**Kick-off: indoor delivery robot**

Operators of office buildings want drinks and parcels taken from the lobby to the desk without an escort. We will build a low, wheeled delivery robot that is loaded from above. Its hold opens by itself for the right person and stays locked otherwise, also with the power off.

**Targets**
- Volume: 1,000 a year. A mid-priced product.
- Payload 10 kg, including a carton of 280 x 250 x 320 mm.
- Top speed 1.2 m/s. Ramps of 5 degrees, on which it must also hold with the power off.
- Lift thresholds: a 6 mm sill and a 30 mm gap, loaded, in either direction.
- Speed-gate lanes are 550 mm wide; keep 50 mm clear on each side.
- It turns on the spot inside a 600 mm circle.
- Height at most 720 mm shut and 930 mm open, so that people see over it and reach in.
- Empty mass at most 36 kg, for a two-person lift.
- 8 hours' running on a 24 V supply, at an average of 60 W.
- The hold opens or shuts within 3.5 s, with at most 60 N on a trapped finger.
- The shut top takes a leaning hand of 150 N. A pull of 50 N must not open it.

**Surroundings**
Indoors, with wet shoes and spilled drinks. People and stairs are close by. The emergency stop follows ISO 13850, and staff must be able to push a stopped robot.

The charging dock exists. It is a wall box, from 35 to 100 mm above the floor. Its two flat pads lie on the centreline, 45 and 69 mm up and 40 mm off the wall, and give 29.4 V at 3 A.

**Our shop**
We are a robot assembler with a small metal shop. We have no welder, and money for moulds is short, so left and right should share tools.

---

**What ramp and sill ask of the wheels**

I allow 32 kg empty, so 42 kg loaded, or 412 N. A 5 degree ramp asks 36 N, and rolling about 8 N more. On tyres of 139 mm that is 44 x 0.0695 / 2 = 1.5 N m a wheel. Holding still asks 1.25 N m.

I choose bought hub servos: 3 N m rated, 9 N m peak, with a spring-applied brake of 2 N m. They drive direct, and 1.2 m/s is 165 rpm. A separate gearmotor inboard of each wheel loses, because only 25 mm is left between battery tray and wheel suspension.

**Keeping the tyres on the floor**

The wheels sit at mid-length, so the robot turns about its own middle, and four bought 65 mm casters stand at the corners. With the drive wheels fixed to the chassis, two casters on a 6 mm sill would lift them about 3 mm off the floor. So each wheel hangs on a milled aluminium arm, pivoted 82 mm ahead of the axle. It swings 7 degrees each way, which is 10 mm at the wheel.

A coil spring acts 37 mm from the pivot. At 5.2 N/mm and 40.5 mm of squeeze it gives 210 N, or 95 N at the wheel. With the wheel's own weight, the tyre presses with about 122 N.

Drive force presses the tyre down going forward and relieves it in reverse. At a friction of 0.5 a reversing tyre keeps 122 / (1 + 0.5 x 49/82) = 94 N of load and 47 N of grip. The pair has 94 N, against 44 N on the ramp.

If the loaded robot stands on its tyres alone, each takes 206 N, 44 mm outboard of the arm's middle. Spring and stop push back with 206 x 82 / 37 = 456 N, so the pivot bears 250 N as well. Of the two polymer bushes, 21 mm apart, the worse sees 206 x 44 / 21 + 125 = 557 N, or about 6 MPa. The arm's steel fork is located by two dowels, so the wheel's direction doesn't depend on screw clearance.

**A slit between base and body**

The navigation lidar needs a wide view. On top it would stand on the opening, and behind a front window it would see less than half a circle. I split the robot instead: the base ends at 158 mm, the body starts at 242 mm, and the lidar scans between them at 173 mm. Three 24 mm steel posts carry the body. The front two stand behind the lidar, which leaves about 229 degrees clear ahead.

A slit of 29 mm would do for the lidar, but it would leave the stop button at 547 mm, 53 mm below the height that ISO 13850 advises. The posts are therefore 55 mm longer than the lidar asks.

The battery lies in the middle of the base, with boards before and behind it. Driver and computer hang under the aluminium deck, which spreads their heat. Each caster swivels in a closed well that keeps water off the boards.

**A hold that opens low**

The tub is 310 x 350 mm inside at its ledge, about 300 x 340 mm at its floor and 360 mm deep up to the shut lids. One lid across the body would stand about 1,100 mm high when open. Two lids, hinged at the sides, reach 893 mm.

An aluminium tube of 20 x 10 x 1.5 mm runs under each lid's free edge, from buffer to buffer. A hand of 150 N puts about 143 N on it, which bends it 3 mm over 433 mm. With the hand above the weakest screw hole the stress is about 90 MPa, which 6063-T6 bears with its yield strength of 170 MPa.

**Locking without a latch**

A motor on the hinge would need a separate latch. I use a crank and link: shut, the crank rests on a stop 8 degrees past its dead point, so a pull on the lid only presses it there. A 50 N pull at the seam puts 50 x 205 / 33.6 = 305 N in the link. Hinges and lugs are therefore screwed to an aluminium arm in the lid, tied to the edge tube by a steel plate.

The dead point is only 0.1 mm high (19.1 + 24.5 against 43.5 mm), so the drive bracket's holes are drilled in a jig after bending.

The lid's weight asks an estimated 0.44 N m at the crank. A clutch slips at 2 x 0.35 x 250 N x 8.4 mm = 1.5 N m, below the gear's 2 N m, so a moving lid that is forced by hand doesn't overload the gear. The crank turns 200 degrees at 72 degrees a second, in 2.8 s. Current limits hold the closing torque to 0.8 N m.

**Tools for a thousand a year**

- **Covers, tub and lids** are injection moulded in ABS, the lids in PC-ABS. One lid and one side panel serve both sides, turned half round. The body shell is 4 mm thick so that the melt reaches its rim, with 0.5 degrees of draft; most other walls are 2.5 to 3 mm.
- **Caster wells** are die-cast in aluminium, since one tool serves all 4,000 a year.
- **Sheet parts** are laser-cut, and bent where needed, with pressed-in nuts and no welds: S355 of 2.5 mm for the chassis pan, 5052 aluminium of 3 mm for deck and frame floor, mild steel of 2 to 2.5 mm for most brackets. Window and slit liner are laser-cut acrylic.
- **Blocks, cranks and wheel arms** are milled from 6061, but the dock contacts' block from acetal. Posts, pins and contacts are turned.
- **Four circuit boards** are made for power, control, lids and lamps.

Motors, casters, battery, driver, computer, sensors, bushes and fasteners are bought.

**Stopping and wiring**

Two relays in series feed wheels and lids. Each channel of the stop button holds one of them, so either channel alone cuts the drive. The brakes fall with the second relay, and a release button frees them for pushing. The stop button sits on the back, 602 mm up, on a yellow plate.

Six cliff sensors and a rubber safety edge round the base back up lidar and camera. Motor leads leave through the axles with slack for the swing. Everything for the body passes one floating connector, which mates as the body is set down. Its upper half hangs 55 mm under the frame floor on two spacers, to meet the lower half across the slit. Lid leads run between tub and side frames.

**Building and servicing**

The pan takes casters, wheel arms, boards and dock contacts; then come the dressed deck and the skirt. The body is built apart: floor, side frames, tub, lid drives, lids, then the shell from below and the service panel. It drops onto the posts and is held by three set screws, reached through the slit. The battery comes out through a hatch underneath.

**Check against the brief**

- Payload and carton: the carton fits. Cranks and links pass about 11 mm over the hold's sides as they turn, leaving 288 mm. Carrying 10 kg is to be tested.
- Speed: met, 1.2 m/s at 165 rpm. Ramp: met, 1.5 of 3 N m driving and 1.25 of 2 N m holding, on a floor with a friction of 0.5.
- Sill and gap: to be tested. In reverse, where the casters carry more, the leading two, which their trail brings nearer the middle, ask about 88 N at the sill and 60 N at the gap with a centred load, against 86 N rated. The sill thus draws on the motors' peak, and a load off centre asks more. The tyre itself needs a friction of 0.45 on the sill, so a wet one may stop it. The controller must therefore turn the robot to face it, front first, and take a run-up: at 0.4 m/s it carries 3.4 J loaded, and lifting both tyres 6 mm takes 1.5 J. The speed is to be tested.
- Gate: met, 439 mm wide, 55 mm a side where 50 is asked. Turning: met, 528 of 600 mm.
- Height: met, 695 mm shut and 893 mm open, against 720 and 930 mm.
- Mass: 32 of 36 kg, an estimate to be weighed.
- Running time: 25.2 V x 20 Ah / 60 W = 8.4 h when new; to be tested as the battery ages. Once it has lost 5% of its capacity it misses the 8 hours, so a larger pack is needed, whose room is to be worked out.
- Opening time: met, 2.8 of 3.5 s. Finger force: missed. It is under 50 N in the seam by estimate, but more close to the hinges, and crank and link are open nip points. They need guards, past which the carton fits with its 250 mm side across, and a pressure strip beside the hinges must send the lid back. The guards' shape round the moving link is to be worked out, and so is the strip's room, 7 mm under the shut lid. The force is then to be tested.
- Leaning hand: the tube holds; the tub's rim under the buffers is to be tested.
- Pull on a lid: the lock holds by its geometry, also with the power off, but the far corner may lift about 10 mm. To be tested; if fingers get under it, that corner needs a catch. How the robot knows the right person is still to be settled.
- Dock: the contacts' places are met, 45 and 69 mm up on the centreline; charging is to be tested. The stop button reaches 22 mm past the pads, within the 40 mm. Backed against a plain wall, the robot presses its own button.
- Emergency stop: missed. At 602 mm the button is above the 600 mm that ISO 13850 advises, but it can be reached only from behind. The front needs a second button, and neither may stand out past the safety edge, as the one at the back does by 17 mm. How deep both can be sunk in front of the tub is to be worked out, and the whole is then to be tested against the standard. A stopped robot can be pushed only while its battery has charge, since the brakes need power to let go. A small reserve battery must feed the release button when the main one is flat; its place, wiring and charging are to be worked out.
- People and stairs: missed. Edge and cliff sensors stop the robot in time only at a creep of 0.05 m/s; at speed it relies on lidar, camera and map. A safety-rated laser scanner, and drop sensors high on the body's front, must open the relays themselves and look beyond the stopping distance. On the brakes' 4 / 0.0695 = 58 N alone, that is 0.5 x 42 x 1.2² / (58 - 36) = 1.4 m down the ramp. Whether the scanner fits the slit, 84 mm high, and where the drop sensors sit are to be worked out, and both are then to be tested.
- Spilled drinks: to be tested. The lids have no seal. The tub's ledge has an opening of 16 x 24 mm for each lid motor's lead, through which a drink would run down to the boards; a slit rubber plug round the lead fills it. The body's leads stand bare in the slit for 35 mm, under an opening in the shell, so a drink may also run along them into the connector. They need a sleeve that sheds it.
- Wet floors: not shown. The drive tyres turn in open cut-outs of the pan, so splash guards between them and the boards are to be worked out.
- Shared tools: met, with one mould each for lids, side panels and drive covers.
- Cost: not costed. Seven moulds and a casting die need quotes before release, since money for them is short.

The model that follows doesn't have the guards, the pressure strips, the front stop button, the sunk seats for both buttons, the reserve battery, the larger pack, the connector's sleeve, the splash guards, the scanner or the drop sensors. It can't be released without them.

design.py (build123d, millimetres) builds the pieces and their assembly, and ends with product, the parts list, where each made piece names the folder of its shop programs. Its other words: bodies: what moves as one, the first standing still; joins: how the copies of a body hold; joints: a tree, each at 0 in the pose drawn; flexible: thin and springy; stops: copies that meet at the end of a range; loops: pins that close a linkage; rolls: how it runs on the floor; springs: their two ends; cables: drawn only; order: each copy with the way it comes from, and how far; show: about six seconds of the product at work; along: threaded on before the wire is fixed; carries: the load of its use; yearly: how many are made in a year; spec: the ratings, loads, sizes and flows of such a product; drives: what moves each axis; tools: tool points with their payload. Part 1 of 4:

FILE: design.py
"""Low indoor delivery robot: two hub-motor wheels, four casters, a lidar slit and a hold under two powered lids."""

import functools
import math

from build123d import *

# The front looks toward -y. Covers and plates have their origin on the floor under the robot's middle.

# Body. Its plan is four arcs about (+-BODY_CX, +-BODY_CY); BODY_R, LID_R and TUB_R are radii about these centres.
HEIGHT = 695
BODY_CX, BODY_CY, BODY_R = 87, 98, 131
BODY_BOTTOM, BODY_TOP, TUCK_Z, TUCK = 242, 687, 350, 17
SHELL_WALL, SHELL_DRAFT = 4, 0.5  # the wall, which the melt needs to reach the rim
RIM_TAB_LENGTH, RIM_TAB_HEIGHT = 200, 3.5
PANEL_TOP, PANEL_KNEE, PANEL_BOTTOM, PANEL_HALF, PANEL_FOOT_HALF = 633, 455, 298, 133, 100
PANEL_X, PANEL_BEVEL, PANEL_WALL, PANEL_FLANGE, PANEL_GAP = 205, 35, 2.5, 9, 0.6
PANEL_SCREWS = [(y, z) for y in (-85, 85) for z in (355, 465, 575)]
SHELL_SCREWS = [(x, y) for x in (-135, 135) for y in (-130, 0, 130)]
SERVICE_Z, SERVICE_FLANGE, SERVICE_OPENING, SERVICE_PITCH, INSERT_D = 575, (172, 118), (148, 94), (161, 80), 4
SERVICE_FLOOR, SERVICE_DEPTH, SERVICE_DRAFT, SERVICE_WALL = (130, 30), 10, 15, 3  # a dish for the socket and the two small buttons
BUTTON_X, DISH_DROP, FITTING_DEPTH = 47, 24, 26
STOP_RISE, STOP_PLATE = 27, (60, 0.5)  # the mushroom stands clear of the panel, on the plate that ISO 13850 asks for
CONNECTOR_AT, CONNECTOR, ANTENNA_Z, ANTENNA_PITCH = (-45, 537), (40, 16, 10), 505, 55  # on the tub
PANEL_LOOP_Y = 210  # the leads of the service panel hang here
STOP_D, BUTTON_D, SOCKET_D = 22, 19, 16  # panel threads

# Mouldings
INSIDE_R = 0.5  # inside corners, as a share of the wall
SHUT_OFF = 3  # the lean of open edges, at which cavity and core shut on each other

# Skirt
SKIRT_CX, SKIRT_CY, SKIRT_R = 83, 97, 132
SKIRT_BOTTOM, SKIRT_TOP, SKIRT_LEAN, SKIRT_EDGE, SKIRT_WALL = 25, 158, 11, 8, 3
FASCIA_Y, FASCIA_Z, FASCIA_W, FASCIA_H, FASCIA_DRAFT = -219, 128, 166, 42, 35
WINDOW_Z, WINDOW_W, WINDOW_H, WINDOW_T = 135.5, 80, 24, 1.5
SONAR_X, SONAR_Z, SONAR_D, SONAR_BODY_D = 67, 133, 26, 23
LAMP_Z, LAMP_PITCH, LAMP_D, RESET_Z = 117, 26, 4, 110.5
LINER_W, LINER_FRONT, LINER_BACK, LINER_CORNER, LINER_T = 256, -204, -72, 40, 1.5
LINER_RAMP = (4.5, 65)  # beyond the liner, and its angle
SKIRT_SCREWS = [(s * x, y) for s in (-1, 1) for x, y in ((140, -70), (110, 0), (110, 125))]  # clear of the liner

# Lids. The one on +x is drawn; the other is the same, turned half round.
LID_R, LID_WALL, LID_RIM, LID_SEAM, LID_OPEN = 125, 2.5, 2, 1.6, 95
LID_SQUEEZE = 0.2  # degrees into the buffers, as the crank passes dead centre
HOOD_HALF, HOOD_TAPER, HOOD_TIP, HOOD_WINDOW = 105, 11, 1.5, 3.5
CELL, RIB, RIB_Z, RIB_END, BAY_HALF = 56, 1.3, 682, 150, 130
RIB_ROOT, CELL_CORNER = 0.8, 1.5  # radii at ribs and rim; the bar's corners clear the first
BAR_W, BAR_H, BAR_WALL, BAR_LENGTH, BAR_PLAY = 20, 10, 1.5, 440, 0.2
BAR_SCREWS, BOSS_WAY, HAND_X = (-190, 70, 190), 6.5, 22
BAR_FLOAT = 1.6  # the holes away from the tie are this much longer, for the lid's shrinkage and warmth
TIE_L, TIE_T, TIE_PITCH = 32, 2.5, (18, 36)  # the plate that joins the bar to the lid's arm
SPINE_X, SPINE_W, SPINE_HALF, SPINE_SCREWS = 163, 22, 122, (-115, -22, 48, 115)
LID_ARM_T, LID_ARM_W, LID_ARM_ROOT, LID_ARM_SCREWS = 6, 50, 8, (85, 132)
LEAF_FINGER, LUG_FINGER = (34, 15.5), (28, 26)  # from the spine's middle
LID_ARM_FLOOR, LID_ARM_WAY = 2, (6, 0.2)  # under its screws' bosses; beside and above it in the honeycomb
LABEL_BACK, LABEL_MARGIN, LABEL_T = -41, 6, 0.5
HINGE_X, HINGE_Z, HINGE_Y, KNUCKLE_R, PIN_D = 206, 688, 95, 4, 4
LEAF_T, LEAF_W, LEAF_BACK, LEAF_FRONT, LEAF_SCREWS = 1.5, 22, -29, -8, (-24, -14)
BLOCK_W, BLOCK_STEM, BLOCK_SCREW_Y, SLEEVE_D, SLEEVE_L, MILL_R = 18, 6, 5, 5.5, 6, 4.3
PIN_FIT, PIN_HEAD, PIN_GROOVE, PIN_END = 0.06, (6.5, 1.2), (3.2, 0.65), 1.5  # groove for a DIN 6799 clip
MOTOR_X, MOTOR_Z, MOTOR_Y, MOTOR_D, MOTOR_LENGTH = 176, 657, -20, 28, 72
MOTOR_PILOT, MOTOR_PCD, MOTOR_SHAFT = 12, 22, 6  # face of a 28 mm planetary gearmotor
CRANK, CRANK_Y, CRANK_T, MAGNET_R = 24.5, -36, 8, 18
CRANK_HUB, CRANK_NOSE, CRANK_NOSE_AT, CRANK_STEP = 11, 8, 22, 12.5
MAGNET_SEAT, END_SWITCH, SHAFT_PIN = (4.1, 2), (5, 10, 11), (2, 8)
CLUTCH_D, CLUTCH_BORE, CLUTCH_FIT, CLUTCH_FLATS, CLUTCH_PITCH = 22, 10, 0.04, 8.5, 0.75
CLUTCH_PLATE_T, CLUTCH_PLAY, LINING_T, CLUTCH_NUT = 1.5, 0.2, 1, (16, 5)
CLUTCH_THREAD, CLUTCH_PIN, CLUTCH_END = (1, 8.5), 11, 13.5  # from the crank toward the motor
DISC_SPRING, DISC_FITTED = (20, 10.2, 0.5), 0.7  # DIN 2093 C 20: 1.15 high when free, 250 N as fitted
BEARER_Y, BEARER_T, BEARER_Z, BEARER_H, CRANK_STOP_X = -54, 8, 645, 24, 187.5
BEARER_BUSH, BEARER_PITCH, BEARER_THREAD = 8, 14, 10
LINK, LINK_T, LINK_W, LINK_BOW, PLAY = 43.5, 6, 10, 11, 0.3
LINK_EYE, LINK_SLEEVE_D, LINK_PIN_D, LINK_PIN_HEAD, LINK_PIN_GROOVE = 12, 7, 5, (7, 1.2), (4, 0.75)  # at the crank, where the pin is overhung
LUG_X, LUG_Z, LUG_T, LUG_PLAY, LUG_SCREW_X, LUG_BASE = 174, 676, 7.5, 0.5, 11, 3
COVER_R, COVER_WALL, COVER_LENGTH, COVER_BOX, COVER_FACE, COVER_RIM = 18, 2.5, 96, 76, 161, 190.5
COVER_SCREW_Z, COVER_SCREWS, COVER_SEAT = 635.5, (13, 31), 2
BRACKET_X, BRACKET_TOP, BRACKET_HALF, BRACKET_SCREW_X, BRACKET_SCREWS = 193, 675, 113, 174, (-94, -70, 94)
BRACKET_T = 2.5
MOUNT_Z, MOUNT_H, MOUNT_SCREW_Y, MOUNT_SCREWS = 628, 49.5, -4, (636, 665.5)
LID_LEAD, LID_LEAD_SLOT, PLUG_WAY = (172, 46), 5, (16, 24)  # the motor's lead passes with its plug on
BUFFER_Y = 216.5

# Hold and upper frame
TUB_TOP, TUB_R, TUB_WALL, TUB_DRAFT = 670, 115, 3, 1
TUB_LIP = 2  # the radius at its mouth, which leaves the buffers their seat
LEDGE_Z, TUB_A, TUB_B, TUB_CORNER, TUB_FLOOR, TUB_RIB, TUB_SPRUE = 623, 158, 178, 60, 319, 9, 5
FLOOR_Z, FLOOR_A, FLOOR_B, PLATE_T, FRAME_T = 255, 190, 185, 3, 2.5
SIDE_X, SIDE_HALF, SIDE_FLANGE, SIDE_SCREW_X, SIDE_SCREWS = 188.5, 105, 28, 172, (-76, 0, 76)
RAIL_Y, RAIL_HALF, RAIL_FLANGE, RAIL_SCREW_Y, RAIL_SCREWS = 85, 145, 25, 100, (-130, 0, 130)
SUPPORTS, SUPPORT_D = [(-106, -52), (106, -52), (0, 165)], 24
SUPPORT_H, SUPPORT_BORE, SPIGOT, SPIGOT_GROOVE, FOOT_SCREW_DROP = 30, (14, 17), (13.2, 16), (10.4, 6.4), 8
PILOT_D, PILOT_FIT, PILOT_H = 10, 0.05, 2.5  # supports and feet stand in reamed holes, so a pair is 0.25 out of line at most, against 0.4 of play
DOWEL, DOWEL_WAY, CLOCK_R = (3, 8), 3.2, 8.5  # ISO 2338
HARNESS, HARNESS_BODY, HARNESS_NOSE, HARNESS_PITCH, HARNESS_TAIL = (44, 168), (36, 14), (30, 9), 46, 7
HARNESS_DROP = 55  # the plug hangs so far under the frame floor, on two spacers
SPEAKER, SPEAKER_PITCH, RADIO, RADIO_PITCH = (98, 140), 42, (0, -147), (80, 46)
RADIO_SIZE, UNIT_LUG = (90, 56, 22), 3

# Chassis
PAN_R, PAN_T, STEEL_T = 125, 2.5, 2
DECK_Z, DECK_A, DECK_B, DECK_NOTCH = 145, 152, 190, (9, 90)
TYRE_D, TYRE_W, TRACK, AXLE_D, AXLE_FLATS = 139, 45, 340, 16, 14  # 5.5 inch hub servo
HUB_D, HUB_BEARINGS = 110, (-21, 10)
CARRIER_X, CARRIER_Z, CARRIER_H, CARRIER_W, CARRIER_HEAD, ARM_H = 126, 40, 36, 30, 48, 18
PIVOT_Y, PIVOT_D, PIVOT_PLAY, SWING, BUSH_D, BUSH_GRIP, BUSH_FLANGE = -82, 10, 0.4, 7, 12, 0.06, (18, 1)  # 10 of travel each way at the wheel
FORK_Y, FORK_L, FORK_TOP, FORK_PITCH = -76, 32, 59, 16
FORK_DOWEL, PIVOT_FIT, PIVOT_GROOVE, PIVOT_END = (9.5, 11.5), 0.02, (8, 1.05), 2  # h9 bar, with grooves for DIN 6799 clips
DOWEL_SLOT = (1, 3.05)  # in the pan, for each fork's second dowel: between its centres, and wide
POST_Y, POST_DS, POST_COLLAR, POST_WAY, RING, RING_GAP = -45, (10, 16, 20), 120, (16, 12), (18, 10), 5
SPRING_POCKET, SEAT_WASHER = (27, 1.5), (30, 17, 3)  # the washer is ISO 7089 size 16
CAP_L, CAP_T, CAP_PITCH, KEY_WAY = 44, 12, (16, 30), 7
SPRING_D, SPRING_WIRE, SPRING_COILS, SPRING_FREE = 26, 3, 13, 101  # 210 N as fitted, which puts 120 on the tyre
CASTER_X, CASTER_Y, CASTER_H, CASTER_D, CASTER_W, CASTER_TRAIL, CASTER_PITCH, CASTER_ROOM = 119, 151, 85, 65, 24, 19, 40, 110
WELL_WALL, WELL_ROOF, WELL_DRAFT, WELL_BOSS, WELL_SPRUE, EAR_R, EAR_W, EAR_ANGLES = 2.5, 4, 1.5, (11, 6), 8, 66, 14, (14, 166, 270)
PILLAR_AT, PILLAR_D = (34, -22), 12
BATTERY, BATTERY_PLAY, TRAY_HALF, STRAP_W, STRAP_SCREWS, PAD_T = (160, 150, 72), 0.5, 95, 80, (56, 176), 4
TERMINAL_AT, TERMINAL_BLOCK, BATTERY_LEAD_Z = (62, 30), (24, 20, 16), 106.5
HATCH, HATCH_OPENING, HATCH_PITCH, TRAY_RIM = 198, (169, 158), (184, 150), (120, 20)
DRIVER, DRIVER_PITCH, COMPUTER, COMPUTER_Y, COMPUTER_PITCH = (150, 97, 31), (136, 70), (110, 80, 30), 112, (90, 60)
CLIP_H, CLIP_Y = 14, -69
DRIVER_PORT_Z, MOTOR_PORT_X, SUPPLY_PORT_X, CAN_PORT_X = CLIP_H, 58, -62, -16
USB_PORTS = {"lidar": (22, 8), "camera": (5, 10), "control": (-12, 23), "radio": (-28, 10)}
COMPUTER_SUPPLY, RADIO_PORT_Z, COAX_PITCH = (-42, -26), 11, 25
LIDAR_Y, LIDAR_BASE, LIDAR_PITCH, SCAN_Z = -114, 60, 48, 173
CLIFFS, CLIFF_PITCH = {"front": (61, -208, 0), "side": (193, -112, 90), "rear": (61, 208, 0)}, 22  # x, y and turn, on the left
EDGE_PROUD = 4.5  # beyond the skirt; all round, that is 1.5 or more beyond the body and its service panel
SENSOR_Y, SENSOR_SCREWS, CAMERA_PITCH, USB_WAY = -196, [(-25, -180), (25, -180)], 45, (20, 11)
DOCK_Y, DOCK_SCREWS, FAN_Z, FAN_PITCH = 198, [(-25, 185), (25, 185)], 112, 50  # 60 mm fan
DOCK_Z, DOCK_W, DOCK_H, DOCK_T, DOCK_SCREW_X = 57, 40, 48, 31, 13
CONTACT_PITCH, CONTACT_D, CONTACT_HEAD, CONTACT_STEM, CONTACT_SEAT, CONTACT_STOP, CONTACT_TRAVEL = 24, 14, 12, 6, 9, 19, 8  # pressed home, they are flush with the skirt
CONTACT_FIT, CONTACT_TAIL, CONTACT_GROOVE, DOCK_SCREW_SEAT = 0.15, 12, (5, 0.75), 15  # groove for a DIN 6799 clip
CONTACT_SPRING_D, CONTACT_WIRE, CONTACT_COILS, CONTACT_FREE = 9, 0.7, 7, 27

# Boards: outline, pitch of the four screws and middle, then the places of their sockets
BOARD_T, BOARD_HOLE, STANDOFF = 1.6, 3.2, 10
POWER_BOARD, CONTROL_BOARD, LID_BOARD = ((120, 76), (100, 66), (0, 136)), ((100, 72), (90, 62), (0, -136)), ((90, 56), (80, 46), (-68, 144))
LAMP_BOARD, LAMP_BOARD_PITCH, LAMP_BOARD_Z = (92, 18), 82, 113.5
LAMP_STANDOFF, LIGHT_PIPE = 16, 4.5  # the pipes end ahead of camera and lamps, so they lift off with the skirt
POWER_PLUGS = {"battery": (52, -14), "drive": (-52, -14), "dock": (-22, 30), "computer": (-37, 30), "control": (-55, 13), "body": (29, 30),
               "fan": (6, 31), "brakes": (0, 1)}
CONTROL_PLUGS = {"power": (-24, 30), "driver": (-2, 30), "computer": (30, 30), "edge": (-10, -30), "lamps": (10, -30),
                 **{f"{side} {name}": (s * x, y) for side, s in (("left", 1), ("right", -1))
                    for name, (x, y) in {"sonar": (44, -4), "front cliff": (30, -30), "side cliff": (44, -19), "rear cliff": (44, 12)}.items()}}
LID_PLUGS = {"power": (39, 4), "left motor": (18, -22), "right motor": (-18, -22), "speaker": (24, 22)}
LAMP_PLUG = (13, -5)

# Holes and threads
CLEAR = {3: 3.4, 4: 4.5, 5: 5.5, 6: 6.6}
PITCH = {3: 0.5, 4: 0.7, 5: 0.8, 6: 1.0}
CLINCH = {3: 4.2, 4: 5.4, 5: 6.4}  # holes for self-clinching nuts and standoffs
TAPPING_CLEAR = 3.2
BLOCK_THREAD, POST_THREAD, SUPPORT_THREAD, CAP_THREAD, CONTACT_THREAD = 7, 10, 13.5, 14, 7
UNIT_THREAD = 7

# Sizes that follow from the others
AXLE_Z, PAN_Z, DECK_TOP, FLOOR_TOP = TYRE_D / 2, SKIRT_BOTTOM - PAN_T, DECK_Z + PLATE_T, FLOOR_Z + PLATE_T
CARRIER_TOP, CAP_Z = CARRIER_Z + CARRIER_H, AXLE_Z + AXLE_FLATS / 2
PIVOT_Z, ARM_FRONT, FORK_GAP = CARRIER_Z + ARM_H / 2, PIVOT_Y - ARM_H / 2, CARRIER_W + 2 * BUSH_FLANGE[1] + PIVOT_PLAY
SPRING_SEAT, SPRING_TOP = CARRIER_Z + ARM_H - SPRING_POCKET[1], POST_COLLAR - SEAT_WASHER[2]
POST_STEP, SUPPORT_TOP, HARNESS_Z = SPRING_SEAT + RING_GAP + RING[1], DECK_TOP + SUPPORT_H, FLOOR_Z - HARNESS_DROP
WELL_TOP, TRAY_TOP, LEDGE_UNDER, RAIL_TOP = CASTER_H + WELL_ROOF, PAN_Z + STEEL_T, LEDGE_Z - TUB_WALL, TUB_FLOOR - TUB_RIB
STRAP_Z = TRAY_TOP + BATTERY[2] + PAD_T
LINK_Y = CRANK_Y - CRANK_T - PLAY
LUG_YS = (LINK_Y + LUG_PLAY + LUG_T, LINK_Y - LINK_T - LUG_PLAY)
HINGE_YS, BLOCK_X = (-HINGE_Y, 0, HINGE_Y), BLOCK_STEM / 2 - KNUCKLE_R
BAR_X, BAR_Z = LID_SEAM / 2 + LID_RIM + BAR_PLAY + BAR_W / 2, RIB_Z
HINGE_GRIP, LINK_GRIP = LEAF_W + PLAY, CRANK_T + LINK_T + 2 * PLAY
CRANK_WEB, LID_ARM_Y, BRACKET_BACK = CRANK_T - CLUTCH_PLATE_T - LINING_T, LINK_Y - LINK_T / 2, BRACKET_X + BRACKET_T
PIVOT_GRIP = FORK_GAP + 2 * PAN_T + PIVOT_PLAY
CONTACT_NECK = CONTACT_STOP + CONTACT_TRAVEL
CONTACT_SPRING_FITTED = CONTACT_NECK - CONTACT_SEAT
BASED = (Align.CENTER, Align.CENTER, Align.MIN)
HANGING = (Align.CENTER, Align.CENTER, Align.MAX)


def tan(degrees):
    return math.tan(math.radians(degrees))


def grid(pitch, middle=(0, 0)):
    return [(middle[0] + i * pitch[0] / 2, middle[1] + j * pitch[1] / 2) for i in (-1, 1) for j in (-1, 1)]


def level(z):
    return Plane.XY.offset(z)


def across(y):
    """The x-z plane at y, looking to the front."""
    return Plane.XZ.offset(-y)


def along(x):
    """The y-z plane at x."""
    return Plane.YZ.offset(x)


def crank_angle(lid, past_centre=False):
    """Where the crank points, from +x toward +z, with the lid open by so many degrees."""
    lug = Vector(LUG_X - HINGE_X, LUG_Z - HINGE_Z).rotate(Axis.Z, -lid) + Vector(HINGE_X - MOTOR_X, HINGE_Z - MOTOR_Z)
    apart = math.degrees(math.acos((lug.length**2 + CRANK**2 - LINK**2) / (2 * lug.length * CRANK)))
    return math.degrees(math.atan2(lug.Y, lug.X)) + (360 - apart if past_centre else apart)


def about_motor(radius, angle):
    return MOTOR_X + radius * math.cos(math.radians(angle)), MOTOR_Z + radius * math.sin(math.radians(angle))


# The crank is the lid's lock: shut, it lies on its stop 8 degrees past dead centre, and a pull on the lid only presses it there
CRANK_SHUT, CRANK_OPEN = crank_angle(0, past_centre=True), crank_angle(LID_OPEN)
CRANK_SKEW = (CRANK_SHUT + CRANK_OPEN) / 2 - 180
CRANK_PIN = about_motor(CRANK, CRANK_SHUT)
LINK_ANGLE = math.degrees(math.atan2(LUG_Z - CRANK_PIN[1], LUG_X - CRANK_PIN[0]))
CASTERS = [Location((i * CASTER_X, j * CASTER_Y, 0), math.degrees(math.atan2(j, i)) - 90) for i in (-1, 1) for j in (-1, 1)]
# A caster bracket has a hole for its pillar on either hand, and the inner one is used
PILLARS = [min((tuple((c * Pos(s * PILLAR_AT[0], PILLAR_AT[1])).position)[:2] for s in (-1, 1)), key=lambda p: abs(p[0])) for c in CASTERS]
POSTS = [(s * CARRIER_X, POST_Y) for s in (1, -1)]
FORK_SCREWS = [(s * CARRIER_X, FORK_Y + j * FORK_PITCH / 2) for s in (1, -1) for j in (-1, 1)]
FORK_DOWELS = [(s * FORK_DOWEL[0], FORK_Y + s * FORK_DOWEL[1]) for s in (-1, 1)]
PAN_DOWELS = [(s * CARRIER_X + x, y) for s in (1, -1) for x, y in FORK_DOWELS]
DOWEL_HOLES, DOWEL_SLOTS, DOWEL_LINE = PAN_DOWELS[::2], PAN_DOWELS[1::2], math.degrees(math.atan2(FORK_DOWEL[1], FORK_DOWEL[0]))
AT_SUPPORTS = [Location((x, y, DECK_TOP), angle) for (x, y), angle in zip(SUPPORTS, (180, 0, 90))]
DECK_DOWELS = [tuple((place * Pos(-CLOCK_R, 0)).position)[:2] for place in AT_SUPPORTS]
AT_CLIFFS = [Location((s * x, y, SKIRT_BOTTOM), angle) for s in (1, -1) for x, y, angle in CLIFFS.values()]
CLIFF_SCREWS = [tuple((place * Pos(j * CLIFF_PITCH / 2, 0)).position)[:2] for place in AT_CLIFFS for j in (-1, 1)]
HARNESS_SCREWS = [(HARNESS[0] + s * HARNESS_PITCH / 2, HARNESS[1]) for s in (-1, 1)]
HINGE_SCREWS = [(HINGE_X + BLOCK_X, y + s * BLOCK_SCREW_Y) for y in HINGE_YS for s in (-1, 1)]
BEARER_SCREWS = [(BEARER_Y - BEARER_T / 2, MOTOR_Z + s * BEARER_PITCH / 2) for s in (-1, 1)]
LEAF_PLACES = [(HINGE_X + x, y) for y in HINGE_YS for x in LEAF_SCREWS]
LUG_PLACES = [(LUG_X + s * LUG_SCREW_X, y - LUG_T / 2) for y in LUG_YS for s in (-1, 1)]
ARM_BOSSES = [*((SPINE_X, y) for y in SPINE_SCREWS), *((x, LID_ARM_Y) for x in LID_ARM_SCREWS)]
TIE_AT = (BAR_X + TIE_PITCH[0] / 2, LID_ARM_Y)
TIE_ON_BAR, TIE_ON_ARM = grid(TIE_PITCH, TIE_AT)[:2], grid(TIE_PITCH, TIE_AT)[2:]
BAR_BOSSES = [(BAR_X, y) for y in BAR_SCREWS]


# ---------------------------------------------------------------- Outer bodies


def plan(radius, cx=BODY_CX, cy=BODY_CY):
    with BuildSketch() as outline:
        RectangleRounded(2 * (cx + radius), 2 * (cy + radius), radius)
    return outline.sketch


def swept_round(profile, cx, cy):
    """The solid that a profile (radius, height) gives when it runs round the four corner centres."""
    span = profile.bounding_box()
    with BuildPart() as body:
        corner = (Plane.XZ * profile).moved(Pos(cx, cy))
        revolve(corner, Axis((cx, cy, 0), (0, 0, 1)), 90)
        extrude(corner, cy, dir=(0, -1, 0))
        extrude((Plane.YZ * profile).moved(Pos(0, cy)), cx, dir=(1, 0, 0))
        with Locations((0, 0, span.min.Y)):
            Box(cx, cy, span.size.Y, align=Align.MIN)
        mirror(about=Plane.YZ)
        mirror(about=Plane.XZ)
    return body.part


def body_radius(z):
    return BODY_R - (BODY_TOP - z) * tan(SHELL_DRAFT)


@functools.cache
def body_form(inset=0.0):
    """The cargo body, so far under its skin."""
    top, knee = (BODY_R - inset, BODY_TOP), (body_radius(TUCK_Z) - inset, TUCK_Z)
    foot = (BODY_R - TUCK - 0.8 * inset, BODY_BOTTOM + inset)
    with BuildSketch() as profile:
        with BuildLine():
            wall = Line(top, knee)
            TangentArc(knee, foot, tangent=wall % 1)
            Polyline(foot, (0, foot[1]), (0, BODY_TOP), top)
        make_face()
        fillet(profile.vertices().sort_by_distance(foot)[0], max(7 - inset, 2))
    return swept_round(profile.sketch, BODY_CX, BODY_CY)


@functools.cache
def skirt_form(inset=0.0):
    foot, shoulder = (SKIRT_R - inset, SKIRT_BOTTOM), (SKIRT_R - SKIRT_LEAN - inset, SKIRT_TOP - inset)
    with BuildSketch() as profile:
        with BuildLine():
            TangentArc(foot, shoulder, tangent=(-tan(1), 1))
            Polyline(shoulder, (0, shoulder[1]), (0, SKIRT_BOTTOM), foot)
        make_face()
        fillet(profile.vertices().sort_by_distance(shoulder)[0], SKIRT_EDGE - inset)
    return swept_round(profile.sketch, SKIRT_CX, SKIRT_CY)


def panel_outline(grow=0.0):
    """The side opening, in y and z."""
    with BuildSketch() as outline:
        half = [(PANEL_FOOT_HALF, PANEL_BOTTOM), (PANEL_HALF, PANEL_KNEE), (PANEL_HALF, PANEL_TOP)]
        Polygon(*half, *((-y, z) for y, z in half[::-1]), align=None)
        for z, radius in ((PANEL_TOP, 62), (PANEL_BOTTOM, 34), (PANEL_KNEE, 800)):
            fillet(outline.vertices().filter_by_position(Axis.Y, z - 0.1, z + 0.1), radius)
        if grow:
            offset(amount=grow)
    return outline.sketch


def side_opening(depth):
    """The opening for the panel on +x: it widens outward by 2 degrees, from 30 under the skin."""
    return extrude(along(BODY_CX + BODY_R - 30) * panel_outline(-1), depth, taper=-2)


def on_back(x, y, z, draft):
    """A place on a wall that looks to the back and leans out by its draft. Its own y points down."""
    return Plane((x, y, z), x_dir=(1, 0, 0), z_dir=(0, 1, -tan(draft)))


SERVICE = on_back(0, BODY_CY + body_radius(SERVICE_Z), SERVICE_Z, SHELL_DRAFT)
DISH_FLOOR = SERVICE_WALL - SERVICE_DEPTH
# Place, height of the seat and thread of the stop, release and power buttons and the socket
FITTINGS = [(0, -STOP_RISE, SERVICE_WALL, STOP_D), *((s * BUTTON_X, DISH_DROP, DISH_FLOOR, BUTTON_D) for s in (-1, 1)), (0, DISH_DROP, DISH_FLOOR, SOCKET_D)]


def shell_hollow():
    """The inside of the shell, less the bosses that reach up to the frame floor."""
    with BuildPart() as hollow:
        add(body_form(SHELL_WALL))
        with Locations(*((x, y, FLOOR_Z) for x, y in SHELL_SCREWS)):
            Cone(8.1, 7.8, FLOOR_Z - BODY_BOTTOM - SHELL_WALL, align=HANGING, mode=Mode.SUBTRACT)
        fillet([wire.edge() for wire in hollow.faces().sort_by(Axis.Z)[0].inner_wires()], 1.5)
    return hollow.part


def make_body_shell():
    inner_floor = BODY_BOTTOM + SHELL_WALL
    opening = side_opening(40)
    with BuildPart() as shell:
        add(body_form())
        add(shell_hollow(), mode=Mode.SUBTRACT)
        add([opening, opening.rotate(Axis.Z, 180)], mode=Mode.SUBTRACT)
        # The rim stands higher along the hinges
        with BuildSketch(level(BODY_TOP)):
            with GridLocations(2 * (BODY_CX + BODY_R) - SHELL_WALL, 0, 2, 1):
                Rectangle(SHELL_WALL - 0.6, RIM_TAB_LENGTH)
        extrude(amount=RIM_TAB_HEIGHT, taper=3)
        # Wells for the screws into the frame floor
        with Locations(*((x, y, FLOOR_Z) for x, y in SHELL_SCREWS)):
            with Locations((0, 0, -3)):
                Cone(5.2, 4.8, FLOOR_Z - BODY_BOTTOM - 3, align=HANGING, mode=Mode.SUBTRACT)
            Cylinder(CLEAR[4] / 2, 3, align=HANGING, mode=Mode.SUBTRACT)
        # Ways for the supports and the harness, and the speaker's slots
        with BuildSketch(level(inner_floor)):
            with Locations(*SUPPORTS):
                Circle(SUPPORT_D / 2 + 1)
            with Locations(HARNESS):
                RectangleRounded(HARNESS_PITCH + 10, HARNESS_BODY[1] + 3, 3)  # the plug's flange passes too
            with Locations(SPEAKER), GridLocations(8, 0, 4, 1):
                SlotOverall(28, 4, rotation=90)
        extrude(amount=-SHELL_WALL, taper=-2, mode=Mode.SUBTRACT)
        # Opening for the service panel, and holes for its inserts
        with BuildSketch(SERVICE.offset(-SHELL_WALL - 1)):
            RectangleRounded(*SERVICE_OPENING, 16)
        extrude(amount=SHELL_WALL + 2, taper=-2, mode=Mode.SUBTRACT)
        bore(SERVICE.offset(1), SHELL_WALL + 2, (INSERT_D, grid(SERVICE_PITCH)))
    return shell.part


def service_dish(grow=0.0):
    """The service panel's dish, or with grow its outside. z = 0 is the shell's skin"""
    floor, face, wider = DISH_FLOOR - grow, SERVICE_WALL - grow, grow * tan(45 - SERVICE_DRAFT / 2)
    with BuildPart() as dish:
        with BuildSketch(level(floor)), Locations((0, DISH_DROP)):
            RectangleRounded(SERVICE_FLOOR[0] + 2 * wider, SERVICE_FLOOR[1] + 2 * wider, 10 + wider)
        extrude(amount=SERVICE_DEPTH, taper=-SERVICE_DRAFT)
        fillet(dish.faces().sort_by(Axis.Z)[0].edges(), INSIDE_R * SERVICE_WALL + grow)
        # It flares into the panel's face
        extrude(level(face) * rounded_outline(*SERVICE_FLANGE, 14), 1)
        fillet(dish.faces().filter_by(Plane.XY).sort_by(Axis.Z)[1].inner_wires()[0].edges(), (1 + INSIDE_R) * SERVICE_WALL - grow)
        split(bisect_by=level(face), keep=Keep.BOTTOM)
    return dish.part


def make_service_panel():
    outside, dish = service_dish(SERVICE_WALL), service_dish()
    with BuildPart() as panel:
        with BuildSketch():
            RectangleRounded(*SERVICE_FLANGE, 14)
        extrude(amount=SERVICE_WALL, taper=10)
        add(outside)
        add(dish, mode=Mode.SUBTRACT)
        for x, y, seat, thread in FITTINGS:
            bore(level(seat), SERVICE_WALL, (thread + 0.2, [(x, y)]))
        with Locations(level(SERVICE_WALL)), Locations(*grid(SERVICE_PITCH)):
            CounterSinkHole(CLEAR[3] / 2, 3.36, SERVICE_WALL, 90)
    return panel.part


def screw_bosses(plane, length, places):
    """Cored bosses for 2.9 tapping screws on the part being built, from the plane against its normal."""
    for place in places:
        root = Plane(plane.from_local_coords(tuple(place)), z_dir=-plane.z_dir)
        add(Solid.make_cone(3.05, 2.9, length, root))
        add(Solid.make_cone(1.08, 1.22, length, root), mode=Mode.SUBTRACT)


@functools.cache
def panel_form(inset=0.0):
    """What lies behind the panel's face, or behind its back: the inside of the shell less the dish."""
    floor = panel_outline(-8 + inset * tan(45 - PANEL_BEVEL / 2))
    with BuildPart() as dish:
        extrude(along(PANEL_X - inset) * floor, 16, taper=-PANEL_BEVEL)
        fillet(dish.faces().sort_by(Axis.X)[0].edges(), 3 + inset)
    skin = body_form(SHELL_WALL + PANEL_GAP + inset)
    with BuildPart() as form:
        add(skin)
        add(dish.part, mode=Mode.SUBTRACT)
        # At the back, the dish runs round into the flange
        if inset:
            fillet(new_edges(skin, dish.part, combined=form.part), INSIDE_R * inset)
    return form.part


def make_side_panel():
    with BuildPart() as panel:
        extrude(along(BODY_CX + BODY_R - 40) * panel_outline(PANEL_FLANGE), 40, taper=0.5)
        add(panel_form(), mode=Mode.INTERSECT)
        add(panel_form(PANEL_WALL), mode=Mode.SUBTRACT)
        # Bosses reach to the side frame
        screw_bosses(along(PANEL_X - PANEL_WALL), PANEL_X - PANEL_WALL - SIDE_X, PANEL_SCREWS)
    return panel.part


def liner_outline(grow=0.0):
    with BuildSketch() as outline:
        with Locations((0, (LINER_FRONT + LINER_BACK) / 2)):
            Rectangle(LINER_W + 2 * grow, LINER_BACK - LINER_FRONT + 2 * grow)
        fillet(outline.vertices().group_by(Axis.Y)[0], LINER_CORNER + grow)
        fillet(outline.vertices().group_by(Axis.Y)[-1], 10 + grow)
    return outline.sketch


def fascia_pad():
    """The stock behind the sensor recess, which keeps the wall whole there. It runs up to the roof, so that the core can leave."""
    back = Plane((0, FASCIA_Y + SKIRT_WALL, FASCIA_Z - FASCIA_H / 2), x_dir=(1, 0, 0), z_dir=(0, -1, tan(0.6)))
    grow, height = SKIRT_WALL * tan(45 - FASCIA_DRAFT / 2), SKIRT_TOP - back.origin.Z
    half = FASCIA_W / 2 + grow
    with BuildPart() as pad:
        with BuildSketch(back) as section:
            Polygon((-half, -grow), (half, -grow), (half + 1, height), (-half - 1, height), align=None)
            fillet(section.vertices().group_by(Axis.Y)[0], FASCIA_H / 2 + grow)
        extrude(amount=12)
        draft(pad.faces().filter_by(back, reverse=True), back, -FASCIA_DRAFT)
        fillet(pad.faces().sort_by(Axis.Y)[-1].edges().sort_by(Axis.Z)[:-1], (1 + INSIDE_R) * SKIRT_WALL)
    return pad.part


def fascia_outline():
    with BuildSketch() as outline:
        with Locations((0, FASCIA_Z)):
            SlotOverall(FASCIA_W, FASCIA_H)
    return outline.sketch


def fascia_recess(depth=10):
    with BuildPart() as recess:
        extrude(across(FASCIA_Y) * fascia_outline(), depth)
        draft(recess.faces().filter_by(Plane.XZ, reverse=True), across(FASCIA_Y), -FASCIA_DRAFT)
        fillet(recess.faces().sort_by(Axis.Y)[-1].edges(), INSIDE_R * SKIRT_WALL)
    return recess.part


def skirt_hollow():
    """The inside of the skirt, less the stock behind its recesses and the bosses that reach down to the deck."""
    roof, room, pad = SKIRT_TOP - SKIRT_WALL, skirt_form(SKIRT_WALL), fascia_pad()
    with BuildPart() as hollow:
        add(room)
        add(pad, mode=Mode.SUBTRACT)
        fillet(new_edges(room, pad, combined=hollow.part), INSIDE_R * SKIRT_WALL)
        # The roof slopes down under the liner's seat
        extrude(level(roof) * liner_outline(LINER_RAMP[0]), -LINER_T, taper=LINER_RAMP[1], mode=Mode.SUBTRACT)
        with Locations(*((x, y, DECK_TOP) for x, y in SKIRT_SCREWS)):
            Cone(7.3, 7.6, roof - DECK_TOP, align=BASED, mode=Mode.SUBTRACT)
        fillet(hollow.edges().filter_by(lambda e: e.is_closed and e.center().Z > DECK_TOP + 1), 1)
    return hollow.part


def make_skirt():
    with BuildPart() as skirt:
        add(skirt_form())
        add(skirt_hollow(), mode=Mode.SUBTRACT)
        # Seat of the dark liner
        extrude(level(SKIRT_TOP) * liner_outline(0.3), -LINER_T, mode=Mode.SUBTRACT)
        # Wells for the screws into the deck
        with Locations(*((x, y, DECK_TOP) for x, y in SKIRT_SCREWS)):
            with Locations((0, 0, 2.5)):
                Cone(4.8, 5.2, SKIRT_TOP - DECK_TOP, align=BASED, mode=Mode.SUBTRACT)
            Cylinder(CLEAR[4] / 2, 2.5, align=BASED, mode=Mode.SUBTRACT)
        # Ways for the lidar, the supports and the harness
        with BuildSketch(level(SKIRT_TOP)):
            with Locations((0, LIDAR_Y)):
                RectangleRounded(LIDAR_BASE + 3, LIDAR_BASE + 3, 8)
            with Locations(*SUPPORTS):
                Circle(SUPPORT_D / 2 + 1)
            with Locations(HARNESS):
                RectangleRounded(HARNESS_BODY[0] + 3, HARNESS_BODY[1] + 3, 3)
        extrude(amount=-SKIRT_WALL - LINER_T, taper=2, mode=Mode.SUBTRACT)
        # Sensor recess, with the window's rebate and the holes for sonars, lamps and reset pin
        add(fascia_recess(), mode=Mode.SUBTRACT)
        with BuildSketch(across(FASCIA_Y)):
            with Locations((0, WINDOW_Z)):
                SlotOverall(WINDOW_W + 0.4, WINDOW_H + 0.4)
        extrude(amount=-WINDOW_T, mode=Mode.SUBTRACT)
        with BuildSketch(across(FASCIA_Y)):
            with Locations((0, WINDOW_Z)):
                SlotOverall(WINDOW_W - 6, WINDOW_H - 6)
            with Locations((-SONAR_X, SONAR_Z), (SONAR_X, SONAR_Z)):
                Circle(SONAR_BODY_D / 2)
        extrude(amount=-5, taper=0.6, mode=Mode.SUBTRACT)
        with BuildSketch(across(FASCIA_Y)):
            with Locations((0, LAMP_Z)), GridLocations(LAMP_PITCH, 0, 3, 1):
                Circle(LAMP_D / 2)
            with Locations((-LAMP_PITCH, RESET_Z)):
                Circle(1.75)
        extrude(amount=-5, mode=Mode.SUBTRACT)
        # At the back, a notch for the contact block and the fan's slots
        with BuildSketch(across(SKIRT_CY + SKIRT_R - 16)):
            with Locations((0, DOCK_Z - 10)):
                RectangleRounded(DOCK_W + 2, DOCK_H + 22, 5)
            with Locations((0, FAN_Z)), GridLocations(8, 0, 7, 1):
                SlotOverall(40, 3.5, rotation=90)
        extrude(amount=-18, taper=-1, mode=Mode.SUBTRACT)
    return skirt.part


def lid_outline(inset=0.0):
    with BuildSketch() as outline:
        add(plan(LID_R - inset))
        with Locations((LID_SEAM / 2 + inset, 0)):
            Rectangle(HINGE_X - LID_SEAM / 2 - 2 * inset, 2 * HEIGHT, align=(Align.MIN, Align.CENTER), mode=Mode.INTERSECT)
    return outline.sketch


def honeycomb():
    """The cells between the lid's ribs, the open bay along its hinge, and the bar's channel along its seam."""
    row = CELL * math.sqrt(3) / 2
    inside = lid_outline(LID_RIM)
    with BuildSketch() as cells:
        with Locations(*((row * (i + 0.75), CELL * (j + i % 2 / 2)) for i in range(4) for j in range(-4, 5))):
            RegularPolygon((CELL - RIB) / 2, 6, major_radius=False)
        with Locations((RIB_END + 30, 0)):
            Rectangle(60, 2 * BAY_HALF, mode=Mode.SUBTRACT)
            Rectangle(60 - 2 * RIB, 2 * BAY_HALF - 2 * RIB)
        with Locations((BAR_X - RIB, 0)):
            Rectangle(BAR_W + 2 * BAR_PLAY + 4 * RIB, HEIGHT, mode=Mode.SUBTRACT)
            Rectangle(BAR_W + 2 * BAR_PLAY + 2 * RIB, HEIGHT)
        add(inside, mode=Mode.INTERSECT)
        # Where a rib meets the curve of the rim, the cell's corner is round
        fillet([corner for curve in cells.edges().filter_by(GeomType.CIRCLE) for corner in curve.vertices() if abs(corner.X - BODY_CX) > 0.1], CELL_CORNER)
    return cells.sketch


def lid_pocket(cell):
    with BuildPart() as pocket:
        extrude(level(RIB_Z) * cell, HEIGHT - LID_WALL - RIB_Z, dir=(0, 0, 1))
        draft(pocket.faces().filter_by(Axis.Z, reverse=True), level(RIB_Z), 0.6)
        fillet(pocket.faces().sort_by(Axis.Z)[-1].edges(), RIB_ROOT)
    return pocket.part


def hood_section(y, radius):
    with BuildSketch(across(y)) as section:
        with BuildLine():
            back = CenterArc((HINGE_X, HINGE_Z), radius, 1, 89)
            root, foot = HINGE_X - LID_RIM - 1, HINGE_X + radius + (HINGE_Z - RIB_Z) * tan(1)
            Polyline(back @ 1, (root, HINGE_Z + radius), (root, RIB_Z), (foot, RIB_Z), back @ 0)
        make_face()
    return section.sketch


def hood_form(inset=0.0):
    """The lid's back, or with inset its hollow. It is round about the hinge, so the gap to the shell stays near 1 at every angle, and dies away into the corners."""
    radius, tip = HEIGHT - HINGE_Z - inset, HOOD_TIP - inset / 2
    end = HOOD_HALF + (radius - tip) / tan(HOOD_TAPER)
    root, point = hood_section(HOOD_HALF, radius), hood_section(end, tip)
    with BuildPart() as hood:
        extrude(root, HOOD_HALF, dir=(0, -1, 0))
        loft([root, point], ruled=True)
        split(bisect_by=Plane((0, end, RIB_Z), z_dir=(0, -1, -tan(1))))
        mirror(about=Plane.XZ)
    return hood.part


def hood_windows():
    """Where the hinge blocks pass through the lid's back as it opens."""
    with BuildPart() as windows:
        with BuildSketch(level(RIB_Z)), Locations(*((HINGE_X, y) for y in HINGE_YS)):
            Rectangle(10, BLOCK_W + 2, align=(Align.MIN, Align.CENTER))
        extrude(amount=HINGE_Z + HOOD_WINDOW - RIB_Z, taper=SHUT_OFF)
    return windows.part


def lid_arm_tongue(grow=0.0):
    """The part of the lid's arm that reaches from the bar to the spine."""
    with BuildSketch() as tongue:
        with Locations((BAR_X + BAR_W / 2 + BAR_PLAY - grow, LID_ARM_Y)):
            Rectangle(SPINE_X - BAR_X - BAR_W / 2, LID_ARM_W + 2 * grow, align=(Align.MIN, Align.CENTER))
    return tongue.sketch


def make_lid_arm():
    """Hinges and lugs are screwed to it, so that the drive's force stays in metal. z = 0 is its underside"""
    tongue = lid_arm_tongue()
    with BuildPart() as arm:
        with BuildSketch() as outline:
            with Locations((SPINE_X, 0)):
                RectangleRounded(SPINE_W, 2 * SPINE_HALF, 8)
            for size, places in ((LEAF_FINGER, HINGE_YS), (LUG_FINGER, [LID_ARM_Y])):
                with Locations(*((SPINE_X, y) for y in places)):
                    Rectangle(*size, align=(Align.MIN, Align.CENTER))
            fillet([corner for corner in outline.vertices() if corner.X > SPINE_X and abs(corner.Y) < HINGE_Y + LEAF_W / 2], 3)
            add(tongue)
            fillet([outline.vertices().sort_by_distance((SPINE_X - SPINE_W / 2, LID_ARM_Y + s * LID_ARM_W / 2))[0] for s in (-1, 1)], LID_ARM_ROOT)
        extrude(amount=LID_ARM_T)
        bore(level(LID_ARM_T), LID_ARM_T, (3, LEAF_PLACES + LUG_PLACES + TIE_ON_ARM), (TAPPING_CLEAR, ARM_BOSSES))
        bore(level(LID_ARM_T), LID_ARM_T - LID_ARM_FLOOR, (BOSS_WAY, ARM_BOSSES))
    return arm.part


def make_bar_tie():
    with BuildPart() as tie:
        extrude(rounded_outline(TIE_L, LID_ARM_W, 5), TIE_T)
        bore(level(TIE_T), TIE_T, (CLEAR[3], grid(TIE_PITCH)))
    return tie.part


def make_lid():
    under = HEIGHT - LID_WALL
    pockets, way, lean = [lid_pocket(cell) for cell in honeycomb().faces()], lid_arm_tongue(LID_ARM_WAY[0]), (HEIGHT - RIB_Z) * tan(1)
    with BuildSketch() as edge:
        Polygon((0, RIB_Z), (LID_R, RIB_Z), (LID_R - lean, HEIGHT), (0, HEIGHT), align=None)
        fillet(edge.vertices().group_by(Axis.Y)[-1].sort_by(Axis.X)[-1], 2)
    top, hood, hollow, windows = swept_round(edge.sketch, BODY_CX, BODY_CY), hood_form(), hood_form(LID_WALL), hood_windows()
    with BuildPart() as lid:
        add(top)
        # Half of it, from the seam to the hinge
        with BuildSketch(Plane.XZ) as half:
            Polygon((LID_SEAM / 2, RIB_Z), (HINGE_X, RIB_Z), (HINGE_X - lean, HEIGHT), (LID_SEAM / 2 + lean, HEIGHT), align=None)
            fillet(half.vertices().group_by(Axis.Y)[-1], 1)
        extrude(amount=HEIGHT / 2, both=True, mode=Mode.INTERSECT)
        add(hood)
        add(pockets, mode=Mode.SUBTRACT)
        add([hollow, windows], mode=Mode.SUBTRACT)
        # The arm lies flush in the honeycomb
        extrude(level(RIB_Z) * way, LID_ARM_T + LID_ARM_WAY[1], dir=(0, 0, 1), taper=1, mode=Mode.SUBTRACT)
        screw_bosses(level(under), under - RIB_Z - LID_ARM_FLOOR, ARM_BOSSES)
        # The bar bears on two low ribs
        with BuildSketch(level(under)), Locations((BAR_X, 0)), GridLocations(BAR_W - 4 * BAR_WALL, 0, 2, 1):
            Rectangle(RIB, BAR_LENGTH)
        extrude(amount=BAR_Z + BAR_H - under, taper=5)
        screw_bosses(level(under), under - BAR_Z - BAR_WALL, BAR_BOSSES + TIE_ON_BAR)
    return lid.part


def make_lid_bar():
    """It carries the lid's free edge from buffer to buffer. The lid's bosses pass through its upper wall: in round holes at the tie, and in slots further off."""
    with BuildPart() as bar:
        with BuildSketch(Plane.XZ), Locations((0, BAR_H / 2)):
            Rectangle(BAR_W, BAR_H)
            Rectangle(BAR_W - 2 * BAR_WALL, BAR_H - 2 * BAR_WALL, mode=Mode.SUBTRACT)
        extrude(amount=BAR_LENGTH / 2, both=True)
        for z, way in ((BAR_H, BOSS_WAY), (BAR_WALL, TAPPING_CLEAR)):
            bore(level(z), BAR_WALL, (way, [(0, y) for _, y in TIE_ON_BAR]))
            with BuildSketch(level(z)), Locations(*((0, y) for y in BAR_SCREWS)):
                SlotCenterToCenter(BAR_FLOAT, way, rotation=90)
            extrude(amount=-BAR_WALL, mode=Mode.SUBTRACT)
    return bar.part

def make_label():
    with BuildPart() as label:
        with BuildSketch() as outline:
            add(plan(LID_R - LABEL_MARGIN))
            with Locations((LABEL_MARGIN, LABEL_BACK)):
                Rectangle(HINGE_X - 3 * LABEL_MARGIN, HEIGHT, align=(Align.MIN, Align.MAX), mode=Mode.INTERSECT)
            fillet([*outline.vertices().group_by(Axis.X)[0], *outline.vertices().group_by(Axis.X)[-1]], 3)
        extrude(amount=LABEL_T)
    return label.part


def make_slit_liner():
    with BuildPart() as liner:
        with BuildSketch():
            add(liner_outline())
            with Locations((0, LIDAR_Y)):
                RectangleRounded(LIDAR_BASE + 2, LIDAR_BASE + 2, 7, mode=Mode.SUBTRACT)
        extrude(amount=LINER_T)
    return liner.part


def make_window():
    with BuildPart() as window:
        with BuildSketch():
            SlotOverall(WINDOW_W, WINDOW_H)
        extrude(amount=WINDOW_T)
    return window.part


# ---------------------------------------------------------------- Hold and lid drives


def tub_form(inset=0.0):
    """The two storeys of the tub: its outside, or with inset its hollow."""
    ledge, floor, lean = LEDGE_UNDER + inset, TUB_FLOOR + inset, tan(TUB_DRAFT)
    upper_foot = (TUB_R - inset - (TUB_TOP - ledge) * lean, ledge)
    with BuildSketch() as upper:
        Polygon((0, ledge), upper_foot, (TUB_R - inset, TUB_TOP), (0, TUB_TOP), align=None)
        fillet(upper.vertices().sort_by_distance(upper_foot)[0], 5 - inset)
    mouth, foot = (TUB_CORNER - inset, ledge), (TUB_CORNER - inset - (ledge - floor) * lean, floor)
    with BuildSketch() as lower:
        Polygon((0, floor), foot, mouth, (TUB_CORNER + 5, ledge), (TUB_CORNER + 5, ledge + 1), (0, ledge + 1), align=None)
        fillet(lower.vertices().sort_by_distance(foot)[0], 15 - inset)
        fillet(lower.vertices().sort_by_distance(mouth)[0], 1 + inset)
    return swept_round(upper.sketch, BODY_CX, BODY_CY) + swept_round(lower.sketch, TUB_A - TUB_CORNER, TUB_B - TUB_CORNER)


def make_tub():
    outside, hollow = tub_form(), tub_form(TUB_WALL)
    with BuildPart() as tub:
        add(outside)
        extrude(level(TUB_TOP) * plan(body_radius(TUB_TOP) - SHELL_WALL - 0.6), -TUB_WALL)
        add(hollow, mode=Mode.SUBTRACT)
        fillet(tub.faces().filter_by(Plane.XY).sort_by(Axis.Z)[-2].inner_wires()[0].edges(), INSIDE_R * TUB_WALL)
        fillet(tub.faces().sort_by(Axis.Z)[-1].inner_wires()[0].edges(), TUB_LIP)
        # Ribs under the floor stand on the rails
        with BuildSketch(level(TUB_FLOOR)):
            with GridLocations(50, 0, 5, 1):
                Rectangle(1.8, 280)
        extrude(amount=-TUB_RIB, taper=0.6)
        with BuildSketch(level(TUB_FLOOR)):
            with GridLocations(0, 130, 1, 2):
                Rectangle(250, 1.8)
        extrude(amount=-TUB_RIB, taper=0.6)
        # What stays of the sprue
        with Locations((0, 0, TUB_FLOOR)):
            Cone(TUB_SPRUE / 2 - TUB_RIB * tan(1), TUB_SPRUE / 2, TUB_RIB, align=HANGING)
        # Screws of the lid brackets, and ways for the motor leads
        with BuildSketch(level(LEDGE_Z)), PolarLocations(0, 2):
            with Locations(*((BRACKET_SCREW_X, y) for y in BRACKET_SCREWS)):
                Circle(2.5)
            with Locations(LID_LEAD):
                RectangleRounded(*PLUG_WAY, 4)
        extrude(amount=-TUB_WALL, mode=Mode.SUBTRACT)
        bore(level(TUB_TOP), TUB_WALL, (3, grid((2 * BAR_X, 2 * BUFFER_Y))))
    return tub.part


def cover_form(inset=0.0):
    """The barrel over the gearmotor and the box under it: their outside, or with inset their hollow."""
    radius, start, bottom = COVER_R - inset, MOTOR_Y + 2.5, LEDGE_Z + BRACKET_T + 1
    spread, corner = radius + (COVER_RIM - MOTOR_X) * tan(1), INSIDE_R * COVER_WALL
    with BuildSketch(across(start)) as barrel:
        with BuildLine():
            nose = CenterArc((MOTOR_X, MOTOR_Z), radius, 91, 178)
            Polyline(nose @ 1, (COVER_RIM, MOTOR_Z - spread), (COVER_RIM, MOTOR_Z + spread), nose @ 0)
        make_face()
    with BuildSketch(across(start)) as box:
        with Locations((COVER_FACE + inset, bottom)):
            Rectangle(COVER_RIM - COVER_FACE - inset, MOTOR_Z - bottom, align=Align.MIN)
    forms = []
    for section, length in ((barrel, COVER_LENGTH), (box, COVER_BOX)):
        with BuildPart() as form:
            extrude(section.sketch, COVER_LENGTH, dir=(0, 1, 0))
            with BuildSketch(along(COVER_RIM)), Locations((start, bottom)):
                Rectangle(length - inset, 60, align=Align.MIN)
            extrude(amount=-40, taper=1, mode=Mode.INTERSECT)
            fillet(form.faces().sort_by(Axis.Y)[-1].edges().sort_by(Axis.X)[0], corner + COVER_WALL - inset)
        forms.append(form.part)
    with BuildPart() as cover:
        add(forms)
        fillet(cover.edges().filter_by(lambda e: e.is_interior), corner)
        # It is open toward the motor's mount and toward the bracket
        for way in ((-tan(SHUT_OFF), -1, 0), (-tan(SHUT_OFF), 0, -1)):
            split(bisect_by=Plane((COVER_RIM, start, bottom), z_dir=way), keep=Keep.BOTTOM)
    return cover.part


def cover_wells():
    """The hollows of the cover's two screw wells."""
    with BuildPart() as wells:
        with Locations(along(BRACKET_X)), Locations(*((y, COVER_SCREW_Z) for y in COVER_SCREWS)):
            Cylinder(CLEAR[3] / 2, 3, align=HANGING)
            with Locations((0, 0, -COVER_SEAT)):
                Cone(3.9, 3.3, BRACKET_X - COVER_FACE, align=HANGING)
    return wells.part


def make_drive_cover():
    outside, hollow, wells = cover_form(), cover_form(COVER_WALL), cover_wells()
    with BuildPart() as cover:
        add(outside)
        add(hollow, mode=Mode.SUBTRACT)
        with Locations(along(BRACKET_X)), Locations(*((y, COVER_SCREW_Z) for y in COVER_SCREWS)):
            Cone(5.8, 5.2, BRACKET_X - COVER_FACE - 1, align=HANGING)
        fillet([wire.edge() for face in cover.faces().filter_by(Plane.YZ) for wire in face.inner_wires()], INSIDE_R * COVER_WALL)
        add(wells, mode=Mode.SUBTRACT)
    return cover.part


def bent(points, t, radius=None):
    """The section of a bent sheet: one face runs through the points, and the metal lies to its left."""
    radius, points = radius or t, [Vector(p) for p in points]
    ways = [(b - a).normalized() for a, b in zip(points, points[1:])]
    lefts = [Vector(-w.Y, w.X) * t for w in ways]
    others = [points[0] + lefts[0], *(p + a + b for p, a, b in zip(points[1:], lefts, lefts[1:])), points[-1] + lefts[-1]]
    with BuildSketch() as section:
        Polygon(*points, *others[::-1], align=None)
        for near, far, before, after in zip(points[1:], others[1:], ways, ways[1:]):
            outer, inner = (near, far) if before.cross(after).Z > 0 else (far, near)
            fillet(section.vertices().sort_by_distance(outer)[0], radius + t)
            fillet(section.vertices().sort_by_distance(inner)[0], radius)
    return section.sketch


def bore(plane, depth, *patterns):
    """Holes into the part being built, from the plane against its normal. A pattern is (diameter, places); a thread has its major diameter."""
    for diameter, places in patterns:
        for place in places:
            add(Solid.make_cylinder(diameter / 2, depth, Plane(plane.from_local_coords(tuple(place)), z_dir=-plane.z_dir)), mode=Mode.SUBTRACT)


def make_lid_bracket():
    section = bent([(TUB_A + 2, LEDGE_Z), (BRACKET_BACK, LEDGE_Z), (BRACKET_BACK, BRACKET_TOP - BRACKET_T), (HINGE_X + 6, BRACKET_TOP - BRACKET_T)], BRACKET_T)
    with BuildPart() as bracket:
        extrude(Plane.XZ * section, BRACKET_HALF, both=True)
        corners = bracket.edges().filter_by(Axis.Z).group_by(Axis.X)
        fillet([*corners[0], *corners[-1]], 6)
        bore(level(LEDGE_Z + BRACKET_T), BRACKET_T, (CLEAR[4], [(BRACKET_SCREW_X, y) for y in BRACKET_SCREWS]), (10, [LID_LEAD]))
        # The motor's lead is laid into its hole from the edge
        with BuildSketch(level(LEDGE_Z)), Locations(LID_LEAD):
            Rectangle(LID_LEAD[0] - TUB_A, LID_LEAD_SLOT, align=(Align.MAX, Align.CENTER))
        extrude(amount=BRACKET_T, mode=Mode.SUBTRACT)
        bore(along(BRACKET_BACK), BRACKET_T, (CLEAR[3], [(MOUNT_SCREW_Y, z) for z in MOUNT_SCREWS]), (CLINCH[3], [(y, COVER_SCREW_Z) for y in COVER_SCREWS]), (CLEAR[4], BEARER_SCREWS))
        bore(level(BRACKET_TOP), BRACKET_T, (CLEAR[3], HINGE_SCREWS))
    return bracket.part


MOTOR_SCREWS = [about_motor(MOTOR_PCD / 2, angle) for angle in (45, 135, 225, 315)]


def make_motor_mount():
    face = MOTOR_Y - STEEL_T
    section = bent([(MOTOR_X - COVER_R, face), (BRACKET_X, face), (BRACKET_X, MOUNT_SCREW_Y + 8)], STEEL_T, 1.5)
    with BuildPart() as mount:
        extrude(level(MOUNT_Z) * section, MOUNT_H, dir=(0, 0, 1))
        fillet(mount.edges().filter_by(Axis.Y).group_by(Axis.X)[0], 6)
        bore(across(face), STEEL_T, (MOTOR_PILOT + 0.2, [(MOTOR_X, MOTOR_Z)]), (CLEAR[3], MOTOR_SCREWS))
        bore(along(BRACKET_X), STEEL_T, (CLINCH[3], [(MOUNT_SCREW_Y, z) for z in MOUNT_SCREWS]))
        # Way for the end switches' leads
        with BuildSketch(across(face)), Locations((MOTOR_X, MOUNT_Z)):
            RectangleRounded(16, 12, 3)
        extrude(amount=-STEEL_T, mode=Mode.SUBTRACT)
    return mount.part


def make_hinge_leaf():
    """About the hinge's axis, which is y."""
    base, top = RIB_Z - LEAF_T - HINGE_Z, KNUCKLE_R
    section = bent([(-LEAF_W / 2, top), (-LEAF_W / 2, base), (LEAF_W / 2, base), (LEAF_W / 2, top)], LEAF_T)
    with BuildPart() as leaf:
        extrude(along(LEAF_BACK) * section, LEAF_FRONT - LEAF_BACK, dir=(1, 0, 0))
        with BuildSketch(across(LEAF_W / 2), across(LEAF_T - LEAF_W / 2)):
            SlotCenterPoint((LEAF_FRONT, 0), (0, 0), 2 * KNUCKLE_R)
        extrude(amount=LEAF_T)
        bore(across(-LEAF_W / 2), LEAF_W, (PIN_D, [(0, 0)]))
        bore(level(base + LEAF_T), LEAF_T, (TAPPING_CLEAR, [(x, 0) for x in LEAF_SCREWS]))
    return leaf.part


def hinge_block_outline():
    """The stem is cut back on the outer side, for the lid's back."""
    with BuildSketch() as outline:
        Circle(KNUCKLE_R)
        with Locations((BLOCK_X, 0)):
            Rectangle(BLOCK_STEM, HINGE_Z - BRACKET_TOP, align=(Align.CENTER, Align.MAX))
        fillet(outline.vertices().sort_by_distance((BLOCK_STEM - KNUCKLE_R, -KNUCKLE_R))[0], MILL_R)
    return outline.sketch


def drilled(plane, diameter, depth, places):
    """Blind holes that end in the drill's point."""
    for place in places:
        start = Plane(plane.from_local_coords(tuple(place)), z_dir=-plane.z_dir)
        add(Solid.make_cylinder(diameter / 2, depth, start), mode=Mode.SUBTRACT)
        add(Solid.make_cone(diameter / 2, 0, diameter / 2 * tan(31), start.offset(depth)), mode=Mode.SUBTRACT)


def tapped(plane, size, depth, places):
    """Blind threads, with the core hole that runs on under them."""
    pitch = PITCH[size]
    drilled(plane, size - pitch, depth + 2 * pitch, places)
    bore(plane, depth, (size, places))


def make_hinge_block():
    """The pin's axis is z."""
    with BuildPart() as block:
        extrude(hinge_block_outline(), BLOCK_W)
        bore(level(BLOCK_W), BLOCK_W, (SLEEVE_D, [(0, 0)]))
        tapped(across(BRACKET_TOP - HINGE_Z), 3, BLOCK_THREAD, [(BLOCK_X, BLOCK_W / 2 + s * BLOCK_SCREW_Y) for s in (-1, 1)])
    return block.part
